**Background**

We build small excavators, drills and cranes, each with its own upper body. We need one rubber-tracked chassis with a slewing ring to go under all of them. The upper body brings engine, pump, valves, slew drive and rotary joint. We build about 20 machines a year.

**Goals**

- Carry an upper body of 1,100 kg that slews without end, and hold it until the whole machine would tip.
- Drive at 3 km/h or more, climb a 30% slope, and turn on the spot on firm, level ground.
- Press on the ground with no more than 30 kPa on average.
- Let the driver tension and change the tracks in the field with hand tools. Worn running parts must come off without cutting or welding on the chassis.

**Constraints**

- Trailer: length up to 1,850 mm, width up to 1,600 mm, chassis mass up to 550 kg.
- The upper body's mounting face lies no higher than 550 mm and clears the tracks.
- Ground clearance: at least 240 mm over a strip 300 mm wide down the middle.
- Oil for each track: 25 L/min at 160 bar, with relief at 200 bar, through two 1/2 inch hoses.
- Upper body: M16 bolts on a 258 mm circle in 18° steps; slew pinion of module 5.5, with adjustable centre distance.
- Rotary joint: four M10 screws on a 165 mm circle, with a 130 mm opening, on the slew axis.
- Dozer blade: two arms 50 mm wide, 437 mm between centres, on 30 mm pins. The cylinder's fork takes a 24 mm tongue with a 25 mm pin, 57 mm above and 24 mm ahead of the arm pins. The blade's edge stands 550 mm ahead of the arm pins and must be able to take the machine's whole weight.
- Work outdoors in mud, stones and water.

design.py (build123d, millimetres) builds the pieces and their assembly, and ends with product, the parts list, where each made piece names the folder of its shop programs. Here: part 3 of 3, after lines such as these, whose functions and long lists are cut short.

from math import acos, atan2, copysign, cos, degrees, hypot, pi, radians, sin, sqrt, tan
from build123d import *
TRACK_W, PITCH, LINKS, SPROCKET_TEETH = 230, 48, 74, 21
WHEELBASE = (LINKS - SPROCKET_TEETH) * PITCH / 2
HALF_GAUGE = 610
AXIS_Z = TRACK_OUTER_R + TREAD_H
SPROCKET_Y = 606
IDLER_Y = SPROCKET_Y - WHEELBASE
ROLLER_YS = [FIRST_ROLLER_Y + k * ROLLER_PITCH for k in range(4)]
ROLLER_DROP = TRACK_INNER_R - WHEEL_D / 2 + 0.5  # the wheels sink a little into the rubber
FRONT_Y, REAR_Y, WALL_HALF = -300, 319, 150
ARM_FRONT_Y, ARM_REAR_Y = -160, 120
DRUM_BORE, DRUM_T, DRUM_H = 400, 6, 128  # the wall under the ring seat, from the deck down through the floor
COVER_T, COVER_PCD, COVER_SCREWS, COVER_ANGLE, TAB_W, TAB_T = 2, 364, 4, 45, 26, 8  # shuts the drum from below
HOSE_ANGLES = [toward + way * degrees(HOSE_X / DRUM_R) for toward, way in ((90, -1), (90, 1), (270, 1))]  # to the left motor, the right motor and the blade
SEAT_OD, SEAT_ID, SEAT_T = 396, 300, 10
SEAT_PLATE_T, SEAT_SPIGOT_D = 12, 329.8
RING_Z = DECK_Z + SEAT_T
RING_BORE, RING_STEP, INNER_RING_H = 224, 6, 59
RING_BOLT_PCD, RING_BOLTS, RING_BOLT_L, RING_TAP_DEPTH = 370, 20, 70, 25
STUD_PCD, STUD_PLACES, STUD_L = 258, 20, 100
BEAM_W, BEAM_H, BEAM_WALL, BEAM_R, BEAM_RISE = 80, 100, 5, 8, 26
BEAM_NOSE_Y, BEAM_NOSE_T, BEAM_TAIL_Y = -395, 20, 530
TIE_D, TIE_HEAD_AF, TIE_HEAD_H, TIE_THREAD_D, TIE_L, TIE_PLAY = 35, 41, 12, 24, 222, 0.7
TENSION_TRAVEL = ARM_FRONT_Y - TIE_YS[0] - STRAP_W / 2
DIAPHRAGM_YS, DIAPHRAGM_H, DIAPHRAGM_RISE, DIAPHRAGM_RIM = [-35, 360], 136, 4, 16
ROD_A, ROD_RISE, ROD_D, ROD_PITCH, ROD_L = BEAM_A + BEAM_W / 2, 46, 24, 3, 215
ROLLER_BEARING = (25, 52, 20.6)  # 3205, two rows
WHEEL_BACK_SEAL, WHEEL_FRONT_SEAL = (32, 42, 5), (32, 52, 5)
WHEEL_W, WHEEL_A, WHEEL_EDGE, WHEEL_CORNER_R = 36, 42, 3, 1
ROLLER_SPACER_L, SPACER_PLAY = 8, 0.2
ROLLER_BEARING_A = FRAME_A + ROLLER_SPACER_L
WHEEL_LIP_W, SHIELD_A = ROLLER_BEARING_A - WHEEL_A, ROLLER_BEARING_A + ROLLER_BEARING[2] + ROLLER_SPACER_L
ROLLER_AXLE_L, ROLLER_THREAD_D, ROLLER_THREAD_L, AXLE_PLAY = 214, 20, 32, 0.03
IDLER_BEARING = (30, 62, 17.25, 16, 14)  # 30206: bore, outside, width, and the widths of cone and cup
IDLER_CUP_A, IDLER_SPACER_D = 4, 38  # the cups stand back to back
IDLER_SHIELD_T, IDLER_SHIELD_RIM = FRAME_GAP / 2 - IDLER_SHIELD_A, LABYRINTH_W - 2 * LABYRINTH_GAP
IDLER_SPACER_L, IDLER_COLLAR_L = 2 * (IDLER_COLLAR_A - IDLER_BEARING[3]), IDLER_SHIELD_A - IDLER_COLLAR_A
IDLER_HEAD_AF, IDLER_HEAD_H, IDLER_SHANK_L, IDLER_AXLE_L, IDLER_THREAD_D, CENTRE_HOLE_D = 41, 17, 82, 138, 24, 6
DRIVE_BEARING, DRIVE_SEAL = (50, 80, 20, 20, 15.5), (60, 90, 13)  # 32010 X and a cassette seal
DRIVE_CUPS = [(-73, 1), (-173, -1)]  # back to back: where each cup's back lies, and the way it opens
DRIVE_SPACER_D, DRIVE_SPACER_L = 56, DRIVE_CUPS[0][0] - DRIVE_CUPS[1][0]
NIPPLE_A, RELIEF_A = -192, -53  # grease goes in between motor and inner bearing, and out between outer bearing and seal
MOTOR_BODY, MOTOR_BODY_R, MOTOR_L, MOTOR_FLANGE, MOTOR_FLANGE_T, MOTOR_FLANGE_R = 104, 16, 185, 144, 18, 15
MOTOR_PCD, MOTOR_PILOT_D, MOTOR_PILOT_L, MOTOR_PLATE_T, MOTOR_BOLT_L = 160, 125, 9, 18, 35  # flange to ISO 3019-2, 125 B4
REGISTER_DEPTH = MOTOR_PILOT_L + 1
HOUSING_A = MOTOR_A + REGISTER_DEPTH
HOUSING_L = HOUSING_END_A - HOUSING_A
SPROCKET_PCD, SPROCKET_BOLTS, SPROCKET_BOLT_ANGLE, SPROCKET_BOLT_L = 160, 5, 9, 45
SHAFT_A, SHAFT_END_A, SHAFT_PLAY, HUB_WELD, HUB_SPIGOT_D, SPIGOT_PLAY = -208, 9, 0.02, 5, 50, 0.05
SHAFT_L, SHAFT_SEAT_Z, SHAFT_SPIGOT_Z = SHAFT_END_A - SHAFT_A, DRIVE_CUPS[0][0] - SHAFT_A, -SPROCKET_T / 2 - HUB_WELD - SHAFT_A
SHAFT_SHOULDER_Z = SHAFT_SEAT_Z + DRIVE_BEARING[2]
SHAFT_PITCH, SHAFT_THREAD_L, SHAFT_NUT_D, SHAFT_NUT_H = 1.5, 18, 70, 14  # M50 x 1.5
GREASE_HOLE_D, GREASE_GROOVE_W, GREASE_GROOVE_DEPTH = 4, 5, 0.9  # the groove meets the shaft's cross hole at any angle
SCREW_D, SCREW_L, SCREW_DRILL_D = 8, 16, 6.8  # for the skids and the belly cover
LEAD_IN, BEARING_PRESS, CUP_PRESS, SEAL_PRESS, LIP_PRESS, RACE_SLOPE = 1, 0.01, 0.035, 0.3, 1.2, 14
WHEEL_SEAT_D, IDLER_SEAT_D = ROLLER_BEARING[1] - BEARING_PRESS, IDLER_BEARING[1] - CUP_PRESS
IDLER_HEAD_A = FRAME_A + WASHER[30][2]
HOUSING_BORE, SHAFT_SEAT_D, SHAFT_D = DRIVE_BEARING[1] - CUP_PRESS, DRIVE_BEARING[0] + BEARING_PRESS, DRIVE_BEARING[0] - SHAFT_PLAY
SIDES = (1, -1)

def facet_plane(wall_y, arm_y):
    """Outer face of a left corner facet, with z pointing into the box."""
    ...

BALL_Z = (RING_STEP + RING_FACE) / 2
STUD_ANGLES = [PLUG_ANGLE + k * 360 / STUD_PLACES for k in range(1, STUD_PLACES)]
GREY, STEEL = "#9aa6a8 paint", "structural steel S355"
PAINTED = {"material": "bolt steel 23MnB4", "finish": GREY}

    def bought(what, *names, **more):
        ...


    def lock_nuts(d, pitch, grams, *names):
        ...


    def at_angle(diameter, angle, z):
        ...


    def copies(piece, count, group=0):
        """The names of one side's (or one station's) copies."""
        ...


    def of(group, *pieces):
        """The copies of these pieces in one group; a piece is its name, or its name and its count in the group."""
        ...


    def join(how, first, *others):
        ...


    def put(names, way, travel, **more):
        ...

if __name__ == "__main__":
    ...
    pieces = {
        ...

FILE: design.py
        **bought(f"ISO4017 M12x{MOTOR_BOLT_L}", "Motor bolt"),  # 10.9, 110 N m, with thread lock; sealant under the flange
        **bought(f"ISO4017 M{SCREW_D}x{SCREW_L}", "Skid screw", "Cover screw"),  # 8.8, 23 N m, with thread lock
        **bought("ISO4032 M24", "Idler nut", "Idler lock nut", "Jack nut", **PAINTED),  # idler 250 N m; the jack nut runs on a greased thread; the straps lock the setting
        **lock_nuts(24, 3, 120, "Strap nut"),  # 150 N m
        **lock_nuts(20, 2.5, 66, "Roller nut"),  # 150 N m
        **lock_nuts(16, 2, 34, "Rod nut"),  # 100 N m
        **bought("washer DIN 1441 35, 36 x 52 x 6", "Tie washer", material="mild steel S235", finish=GREY, grams=52),
        **bought("washer ISO 7089 30, 31 x 56 x 4", "Idler head washer", material="mild steel S235", finish=GREY, grams=54),
        **bought("ISO7089 M24", "Strap washer", "Idler nut washer", **PAINTED),
        **bought("ISO7089 M20", "Roller washer", **PAINTED),
        **bought("ISO7089 M16", "Rod washer", "Sprocket washer", **PAINTED),
        **bought("ISO7089 M12", "Ring washer", "Motor washer"),
    }

    ABOVE, BELOW, AHEAD, BEHIND = (0, 0, 1), (0, 0, -1), (0, -1, 0), (0, 1, 0)
    RING_PARTS = ["Slewing bearing toothed ring-1", "Slewing bearing inner ring-1", "Slewing bearing balls-1", "Upper ring seal-1", "Lower ring seal-1"]
    RATED_TORQUE, PEAK_TORQUE, SPROCKET_RPM = 870, 1080, 55  # 400 cm3 at 160 and 200 bar, 85% efficient, on 25 L/min
    JACK_TURNS = 360 * TENSION_TRAVEL / ROD_PITCH  # degrees
    # The slew has no drive here: the buyer's pinion turns it. Its ball row, which goes round at half speed, is left on the frame
    bodies = {"frame": ["Deck-1"], "turntable ring": ["Slewing bearing inner ring-1", "Lower ring seal-1", *copies("Turntable bolt", len(STUD_ANGLES))]}
    joints = [{"name": "slew", "type": "hinge", "on": "frame", "moves": "turntable ring", "at": [0, 0, RING_Z + BALL_Z], "axis": [0, 0, 1]}]
    couples, stops, drives = [], [], []

    # The welds are MAG fillets and vees, with butt welds in the drum and the floor. Their beads aren't drawn
    tabs = copies("Cover tab", COVER_SCREWS)
    joins = [*join("weld", "Deck-1", "Ring seat-1", "Front wall-1", "Rear wall-1", "Lug rib-1", "Drum-1"),
             *join("weld", "Drum-1", "Front floor-1", "Rear floor-1", "Lug rib-1", *tabs),
             *join("weld", "Front floor-1", "Front wall-1", "Lug rib-1", "Rear floor-1"), *join("weld", "Rear floor-1", "Rear wall-1"),
             *join("weld", "Front wall-1", "Lug rib-1", *copies("Cylinder lug", 2)),
             *join("snap", "Drum-1", *copies("Drum grommet", len(HOSE_ANGLES))), *join("snap", "Rear wall-1", *copies("Wall grommet", 2)),
             *join("snap", "Front floor-1", "Floor grommet-1")]
    # The box is shut from front to rear, so that every seam is open to the torch. Front wings and ribs are welded from below; the front floor is
    # welded to its arm walls through the open rear half, and the rear floor to its own from behind. Rear wall, rear wings and facets come last
    box_steps = [{"put": ["Deck-1"]}, put("Ring seat-1", ABOVE, 30), put("Drum-1", BELOW, 30), put(tabs, BELOW, 20), put("Lug rib-1", BELOW, 130),
                 put("Front wall-1", AHEAD, 30), put([*copies("Front arm wall", 2), *copies("Rear arm wall", 2)], BELOW, 260),
                 put(copies("Front wing", 2), AHEAD, 60), put(copies("Inner blade rib", 2), BELOW, 260), put(copies("Outer blade rib", 2), BELOW, 260),
                 put("Front floor-1", BELOW, 260), put("Rear floor-1", BELOW, 260), put("Rear wall-1", BEHIND, 30)]
    skin_steps, beam_steps, fitting_steps, track_steps = [], [], [], []

    for k, (side, hand) in enumerate(zip(SIDES, ("left", "right"))):
        one = lambda piece: f"{piece}-{k + 1}"
        out, inward, cross = (side, 0, 0), (-side, 0, 0), [1, 0, 0]
        off_facet = lambda *ends: [-way * round(n, 3) for way, n in zip((side, 1, 1), facet_plane(*ends).z_dir)]
        spot = lambda a, y, rise=0: [side * (HALF_GAUGE + a), y, AXIS_Z + rise]
        frame, sprocket, idler, jack, tension = (f"{hand} {word}" for word in ("side frame", "sprocket", "idler", "jack nut", "tension"))
        front_arm, rear_arm = of(k, "Front arm wall", "Rear arm wall")
        inner_cheek, outer_cheek = copies("Cheek", 2, k)

        # Box and beam
        for rib in of(k, "Inner blade rib", "Outer blade rib"):
            joins += join("weld", rib, "Deck-1", front_arm, one("Front wing"), "Front floor-1")
        joins += [*join("weld", "Deck-1", *of(k, "Front facet", "Rear facet", "Side facet")), *join("weld", "Drum-1", front_arm, rear_arm),
                  *join("weld", one("Front wing"), "Front wall-1", "Front floor-1", front_arm, *of(k, "Front facet", "Inner blade lug", "Outer blade lug")),
                  *join("weld", one("Rear wing"), "Rear wall-1", "Rear floor-1", rear_arm, one("Rear facet")),
                  *join("weld", front_arm, *of(k, "Side facet", "Front facet")), *join("weld", rear_arm, *of(k, "Side facet", "Rear facet")),
                  *join("weld", "Front floor-1", front_arm, one("Inner blade lug")), *join("weld", "Rear floor-1", rear_arm), *join("weld", "Deck-1", front_arm, rear_arm),
                  *join("weld", one("Beam"), "Front floor-1", "Rear floor-1", front_arm, rear_arm, inner_cheek, outer_cheek, *of(k, "Side facet", "Beam nose", "Beam cap")),
                  *join("weld", one("Drive housing"), inner_cheek, outer_cheek, one("Motor plate"))]
        skin_steps += [put(one("Rear wing"), BEHIND, 60), put(one("Side facet"), ABOVE, 170),
                       put(one("Front facet"), off_facet(FRONT_Y, ARM_FRONT_Y), 40), put(one("Rear facet"), off_facet(REAR_Y, ARM_REAR_Y), 40),
                       put(of(k, "Inner blade lug", "Outer blade lug"), AHEAD, 80), put(one("Cylinder lug"), AHEAD, 30)]
        # Housing, cheeks and motor plate are welded and bored as a small carrier of their own; only then are its cheeks welded to the beam, in a jig
        beam_steps += [put(one("Beam"), out, 100), put(one("Beam nose"), AHEAD, 30), put(one("Beam cap"), BEHIND, 30),
                       {"group": f"{hand} drive carrier", "steps": [{"put": of(k, "Drive housing")}, put(inner_cheek, inward, 100), put(outer_cheek, out, 30), put(one("Motor plate"), inward, 30)]},
                       put(f"@{hand} drive carrier", BEHIND, 80)]

        # Drive: the shaft has two bearings of its own, and the motor's spline floats in it
        cones, cups, clips = (copies(f"Drive {word}", 2, k) for word in ("bearing inner ring", "bearing outer ring", "circlip"))
        bodies[sprocket] = [*cones, *of(k, "Motor shaft", "Drive shaft", "Drive spacer", "Shaft nut", "Hub flange", "Sprocket", "Guide disc",
                                        ("Sprocket washer", SPROCKET_BOLTS), ("Sprocket bolt", SPROCKET_BOLTS))]
        joints.append({"name": sprocket, "type": "hinge", "on": "frame", "moves": sprocket, "at": spot(DRIVE_CUPS[0][0], SPROCKET_Y), "axis": cross})
        drives.append({"joint": sprocket, "by": of(k, "Motor case", "Motor shaft"), "rated": RATED_TORQUE, "peak": PEAK_TORQUE, "speed": 6 * SPROCKET_RPM, "brake": False})
        joins += [*join("press", one("Drive shaft"), cones[0]), *join("weld", *of(k, "Drive shaft", "Hub flange")),
                  *join("press", one("Drive housing"), one("Shaft seal"), *cups), *[[clip, one("Drive housing"), "snap"] for clip in clips]]
        fitting_steps += [
            put(clips[0], out, 60), put(clips[1], inward, 60), put([cones[0], cups[0]], out, 60), put(one("Shaft seal"), out, 30),
            {"group": f"{hand} drive shaft", "steps": [{"put": of(k, "Drive shaft")}, put(one("Hub flange"), out, 50)]}, put(f"@{hand} drive shaft", out, HOUSING_L + 10),
            put(one("Drive spacer"), inward, HOUSING_L), put([cones[1], cups[1]], inward, 60), put(one("Shaft nut"), inward, 40),
            put(of(k, "Grease nipple", "Grease relief valve"), ABOVE, 15),
            put(one("Sprocket"), out, 30), put(one("Guide disc"), out, 20),
            put(copies("Sprocket washer", SPROCKET_BOLTS, k), out, 10), put(copies("Sprocket bolt", SPROCKET_BOLTS, k), out, 60),
            {"group": f"{hand} motor", "steps": [{"put": of(k, "Motor case", "Motor shaft")}, put(copies("Port plug", 2, k), ABOVE, 25)]},
            put(f"@{hand} motor", inward, 80), put(copies("Motor washer", 4, k), inward, MOTOR_L), put(copies("Motor bolt", 4, k), inward, MOTOR_L + 20)]

        # Side frame with its tensioner
        axles, ties = copies("Roller axle", 4, k), of(k, ("Tie stud", 2), ("Upper tie stud", 2))
        webs, closing_plates = of(k, ("Diaphragm", len(DIAPHRAGM_YS)), "Nose bulkhead"), copies("Closing plate", 2, k)
        bodies[frame] = of(k, "Outer side plate", "Inner side plate", ("Diaphragm", len(DIAPHRAGM_YS)), "Nose bulkhead", ("Closing plate", 2),
                           ("Tie stud", 2), ("Upper tie stud", 2), ("Tie washer", 4), "Track skid", ("Skid screw", 2),
                           "Tension bracket", ("Gusset", 2), ("Strap", 2), ("Strap washer", 4), ("Strap nut", 4), "Tension rod", "Rod washer", "Rod nut",
                           ("Roller axle", 4), ("Roller bearing inner ring", 8), ("Roller spacer", 16), ("Roller shield", 8), ("Roller washer", 8), ("Roller nut", 8),
                           ("Idler bearing inner ring", 2), "Idler spacer", ("Idler collar", 2), ("Idler shield", 2), "Idler axle", "Idler nipple",
                           "Idler head washer", "Idler nut washer", "Idler nut", "Idler lock nut")
        bodies[jack] = of(k, "Jack nut")
        # Turned against the beam's nose, the jack nut pushes the side frame forward by one pitch a turn; it can't pull. Here the two are
        # separate joints: the nut is run back, then the frame slides. A new track is taut at 0, and a stretched one takes 15 mm more
        joints += [{"name": tension, "type": "slide", "on": "frame", "moves": frame, "at": spot(ROD_A, 0, BEAM_RISE), "axis": [0, 1, 0], "range": [0, TENSION_TRAVEL],
                    "after": {jack: JACK_TURNS}, "holds_by": [copies("Strap", 2, k)[0], one("Beam")]},
                   {"name": jack, "type": "screw", "pitch": ROD_PITCH, "on": frame, "moves": jack, "at": spot(ROD_A, BEAM_NOSE_Y, ROD_RISE), "axis": [0, -1, 0],
                    "range": [0, JACK_TURNS]}]
        stops += [{"joint": tension, "at": 0, "between": of(k, "Idler rib", "Track")}, {"joint": tension, "at": TENSION_TRAVEL, "between": [copies("Strap", 2, k)[0], front_arm]},
                  {"joint": jack, "at": 0, "between": of(k, "Jack nut", "Beam nose")}]
        for plate in of(k, "Outer side plate", "Inner side plate"):
            joins += join("weld", plate, *axles, *ties, *webs, *closing_plates)
        joins += join("weld", one("Nose bulkhead"), *closing_plates)
        joins += [*join("weld", one("Inner side plate"), *of(k, "Tension bracket", ("Gusset", 2))), *join("weld", one("Tension bracket"), *copies("Gusset", 2, k))]
        frame_steps = [{"put": of(k, "Inner side plate")}, put(webs, out, 30), put(one("Outer side plate"), out, 30),
                       put(closing_plates[0], BELOW, 40), put(closing_plates[1], ABOVE, 40), put(copies("Tie washer", 4, k), out, 10),
                       put(ties, out, TIE_L + 10), put(axles, BELOW, 40), put(one("Tension bracket"), inward, 30), put(copies("Gusset", 2, k), inward, 30),
                       put(one("Track skid"), ABOVE, 40), put(copies("Skid screw", 2, k), ABOVE, 30)]

        # Rollers: two wheels on each axle
        for n in range(2 * len(ROLLER_YS)):
            copy, way = 8 * k + n, SIDES[n % 2]
            wheel, clip, inner, outer, *seals = of(copy, "Roller wheel", "Roller circlip", "Roller bearing inner ring", "Roller bearing outer ring", "Roller back seal", "Roller front seal")
            name, away, back = f"{hand} {('outer', 'inner')[n % 2]} wheel {n // 2 + 1}", (side * way, 0, 0), (-side * way, 0, 0)
            spacers = copies("Roller spacer", 2, copy)
            bodies[name] = [wheel, clip, outer, *seals]
            joints.append({"name": name, "type": "hinge", "on": frame, "moves": name, "at": spot(way * (WHEEL_A + WHEEL_W / 2), ROLLER_YS[n // 2], -ROLLER_DROP), "axis": cross})
            couples.append({"follows": name, "drive": sprocket, "between": [wheel, one("Sprocket")], "belt": one("Track")})
            joins += [*join("press", wheel, outer, *seals), [clip, wheel, "snap"]]
            fitting_steps.append({"group": name, "steps": [{"put": [wheel]}, put([inner, outer], away, 40), put(clip, away, 15), put(seals[0], back, 10), put(seals[1], away, 10)]})
            frame_steps += [put(spacers[0], away, 75), put(f"@{name}", away, 75), put(spacers[1], away, 45)]
        for piece in ("Roller shield", "Roller washer", "Roller nut"):
            frame_steps += [put(copies(piece, 8, k)[0::2], out, 45), put(copies(piece, 8, k)[1::2], inward, 45)]

        # Idler
        discs, collars, shields, cones, cups, clips, seals = (copies(f"Idler {word}", 2, k) for word in (
            "disc", "collar", "shield", "bearing inner ring", "bearing outer ring", "circlip", "seal"))
        bodies[idler] = [*of(k, "Idler rim", "Idler rib", "Idler hub"), *discs, *clips, *cups, *seals]
        joints.append({"name": idler, "type": "hinge", "on": frame, "moves": idler, "at": spot(0, IDLER_Y), "axis": cross})
        couples.append({"follows": idler, "drive": sprocket, "between": of(k, "Idler rib", "Sprocket"), "belt": one("Track")})
        joins += [*join("weld", one("Idler rim"), one("Idler rib"), *discs), *join("weld", one("Idler hub"), *discs), *join("press", one("Idler hub"), *cups, *seals),
                  *[[clip, one("Idler hub"), "snap"] for clip in clips]]
        fitting_steps.append({"group": idler, "steps": [
            {"put": of(k, "Idler hub")}, put(discs[1], inward, 20), put(one("Idler rim"), out, 70), put(discs[0], out, 20), put(one("Idler rib"), out, 50),
            put(clips[0], out, 35), put(clips[1], inward, 35), put([cones[1], cups[1]], inward, 35), put(one("Idler spacer"), out, 45), put([cones[0], cups[0]], out, 35),
            put(seals[0], out, 15), put(seals[1], inward, 15), put(collars[0], out, 20), put(collars[1], inward, 20),
            put(shields[0], out, 15), put(shields[1], inward, 15)]})
        frame_steps += [put(f"@{idler}", AHEAD, 220), put(one("Idler head washer"), out, 10), put(one("Idler axle"), out, IDLER_AXLE_L + 10),
                        put(one("Idler nut washer"), inward, 65), put(one("Idler nut"), inward, 60), put(one("Idler lock nut"), inward, 40), put(one("Idler nipple"), inward, 15),
                        put(one("Tension rod"), BEHIND, 45), put(one("Rod washer"), AHEAD, 30), put(one("Rod nut"), AHEAD, 30), put(one("Jack nut"), BEHIND, 75)]
        fitting_steps += [{"group": frame, "steps": frame_steps}, {"put": [f"@{frame}"], "path": [[0, -50, 0], [side * 320, 0, 0]]},
                          put(copies("Strap", 2, k), inward, 60),
                          put(copies("Strap washer", 4, k), inward, 45), put(copies("Strap nut", 4, k), inward, 42)]
        # With this side lifted, the track is jacked until its lower run hangs 10 to 15 mm under the middle rollers
        track_steps.append({"put": of(k, "Track"), "in_place": "wound"})  # an endless loop, levered on while the frame is slid back

    ring_steps = [{"group": "slewing ring", "steps": [{"put": RING_PARTS}, put(copies("Turntable bolt", len(STUD_ANGLES)), BELOW, STUD_L + 10)]},
                  put("@slewing ring", ABOVE, 30), *[put(copies(piece, RING_BOLTS), BELOW, DRUM_H + RING_BOLT_L) for piece in ("Ring sleeve", "Ring washer", "Ring bolt")],
                  *[put(f"Drum grommet-{k + 1}", at_angle(-2, angle, 0), 15) for k, angle in enumerate(HOSE_ANGLES)], put(copies("Wall grommet", 2), BEHIND, 15),
                  put("Floor grommet-1", BELOW, 15), put("Belly cover-1", BELOW, 20), put(copies("Cover screw", COVER_SCREWS), BELOW, 30)]

    def fit(diameter, z, size, **more):
        return {"at": [0, diameter / 2, z], "size": size, **more}

    def drawing(*features):
        return {"general": "ISO 2768-mK", "features": list(features)}

    # Digging with the whole weight, 14.8 kN, on a blade edge 550 ahead of its pivot puts 131 kN in the cylinder and 63 kN on each pair of lugs;
    # lifting the nose and dozing put 53 and 56 kN in it. Pivoting against a kerb, the motors press an idler sideways with 6.45 kN
    CYLINDER_PUSH, BLADE_PULL, KERB_PUSH = 131000, 63000, 6450
    SEAT_M7, SEAT_P7 = [BEARING_PRESS - 0.03, BEARING_PRESS], [CUP_PRESS - 0.051, CUP_PRESS - 0.021]
    product = {
        "name": "Rubber-tracked excavator chassis with slewing ring",
        "yearly": 20,
        "pieces": pieces,
        "bodies": bodies,
        "joins": joins,
        "joints": joints,
        "stops": stops,
        "couples": couples,
        "drives": drives,  # no brakes, as on other direct orbital drives: the buyer's shut valves hold the motors, and on a slope he parks with the blade down
        "tools": [{"on": "Slewing bearing inner ring-1", "at": [0, 0, RING_Z + RING_STEP + INNER_RING_H], "payload_kg": 1100}],
        "rolls": {"along": [0, -1, 0], "wheels": [["left sprocket", "Sprocket-1"], ["right sprocket", "Sprocket-2"]]},
        "carries": [{"on": ["Slewing bearing inner ring-1"], "newtons": 10800}],
        # Supply: the buyer's pump in the upper body, 160 bar and 25 L/min a motor, through his rotary joint and spring-centred valves.
        # The chassis has no electrics. It is delivered without hoses, with the four motor ports plugged.
        "cables": [],
        # Each weldment is machined and painted before anything is fitted to it, and the side frames are jacked forward last
        "order": [*box_steps, *skin_steps, *beam_steps, *fitting_steps, *ring_steps, *track_steps],
        "show": [{"move": {"roll": 600}, "seconds": 2},
                 {"move": {"slew": 180}, "seconds": 2},
                 {"move": {"roll": 0, "slew": 0}, "seconds": 2}],
        "tolerances": {
            "Ring seat": drawing(fit(SEAT_SPIGOT_D, (SEAT_T + SEAT_PLATE_T) / 2, [-0.1, 0.1]), {"at": [0, SEAT_OD / 2 - 2, SEAT_T], "place": 0.07}),
            "Drive housing": drawing(*[fit(HOUSING_BORE, a + way * 10 - HOUSING_A, SEAT_P7, ra=1.6, position=0.03) for a, way in DRIVE_CUPS],
                                     fit(DRIVE_SEAL[1], HOUSING_L - 10, "H8")),
            "Motor plate": drawing(fit(MOTOR_PILOT_D, REGISTER_DEPTH / 2, "H8", position=0.05), {"at": [0, MOTOR_FLANGE / 2 - 4, 0], "place": 0.03}),
            "Drive shaft": drawing(fit(SHAFT_D, SHAFT_THREAD_L + 10, "js6", ra=0.8), fit(SHAFT_SEAT_D, SHAFT_SEAT_Z + 10, "js6", ra=0.8),
                                   fit(DRIVE_SEAL[0], SHAFT_SHOULDER_Z + 10, "h8", ra=0.8), fit(HUB_SPIGOT_D - SPIGOT_PLAY, SHAFT_L - 10, "js7")),
            "Sprocket": drawing(fit(HUB_SPIGOT_D, 0, "H7")),
            "Idler hub": drawing(*[fit(IDLER_SEAT_D, way * (IDLER_CUP_A + 7), SEAT_P7, ra=1.6) for way in SIDES]),
            "Idler axle": drawing(fit(IDLER_BEARING[0] - AXLE_PLAY, IDLER_SPACER_L - IDLER_HEAD_A, "js7", ra=1.6)),
            "Roller axle": drawing(*[fit(ROLLER_BEARING[0] - AXLE_PLAY, way * (ROLLER_BEARING_A + 10), "js7", ra=1.6) for way in SIDES]),
            "Roller wheel": drawing(fit(WHEEL_SEAT_D, WHEEL_W / 2, SEAT_M7, ra=0.8), fit(WHEEL_BACK_SEAL[1], WHEEL_LIP_W / 2, "H9")),
            **{name: drawing(fit(bore + SPACER_PLAY, z, "JS11")) for name, bore, z in (
                ("Roller spacer", ROLLER_BEARING[0], ROLLER_SPACER_L / 2), ("Drive spacer", DRIVE_BEARING[0], DRIVE_SPACER_L / 4),
                ("Idler spacer", IDLER_BEARING[0], (IDLER_SPACER_L - GREASE_GROOVE_W) / 4), ("Idler collar", IDLER_BEARING[0], IDLER_COLLAR_L / 2),
                ("Idler shield", IDLER_BEARING[0], IDLER_SHIELD_T / 2))},
        },
        "spec": {"grams": 410000,
                 "size": [WHEELBASE + 2 * AXIS_Z, 2 * HALF_GAUGE + TRACK_W, RING_Z + RING_STEP + STUD_L], "use": "vehicle, outdoor",
                 "mates": [["Motor case-1", "G1/2"], ["Slewing bearing inner ring-1", f"PCD {STUD_PCD}"]],
                 "flows": [{"of": "grease", "bar": 0.5, "bore": 1.5,
                            **{end: [HALF_GAUGE + a, SPROCKET_Y, AXIS_Z + DRIVE_BEARING[1] / 2 + 2] for end, a in (("in", NIPPLE_A), ("out", RELIEF_A))}}],
                 "loads": [{"joint": "left sprocket", "newton_metres": PEAK_TORQUE},
                           {"on": "Cylinder lug-1", "newtons": CYLINDER_PUSH / 2, "way": [0, 0.92, 0.39]},
                           *[{"on": lug, "newtons": BLADE_PULL / 2, "way": [0, -0.96, -0.29]} for lug in ("Inner blade lug-1", "Outer blade lug-1")],
                           {"on": "Idler rib-1", "newtons": KERB_PUSH, "way": [1, 0, 0]},
                           {"on": "Roller wheel-1", "newtons": 3750, "way": [0, 0, 1]}]},
    }
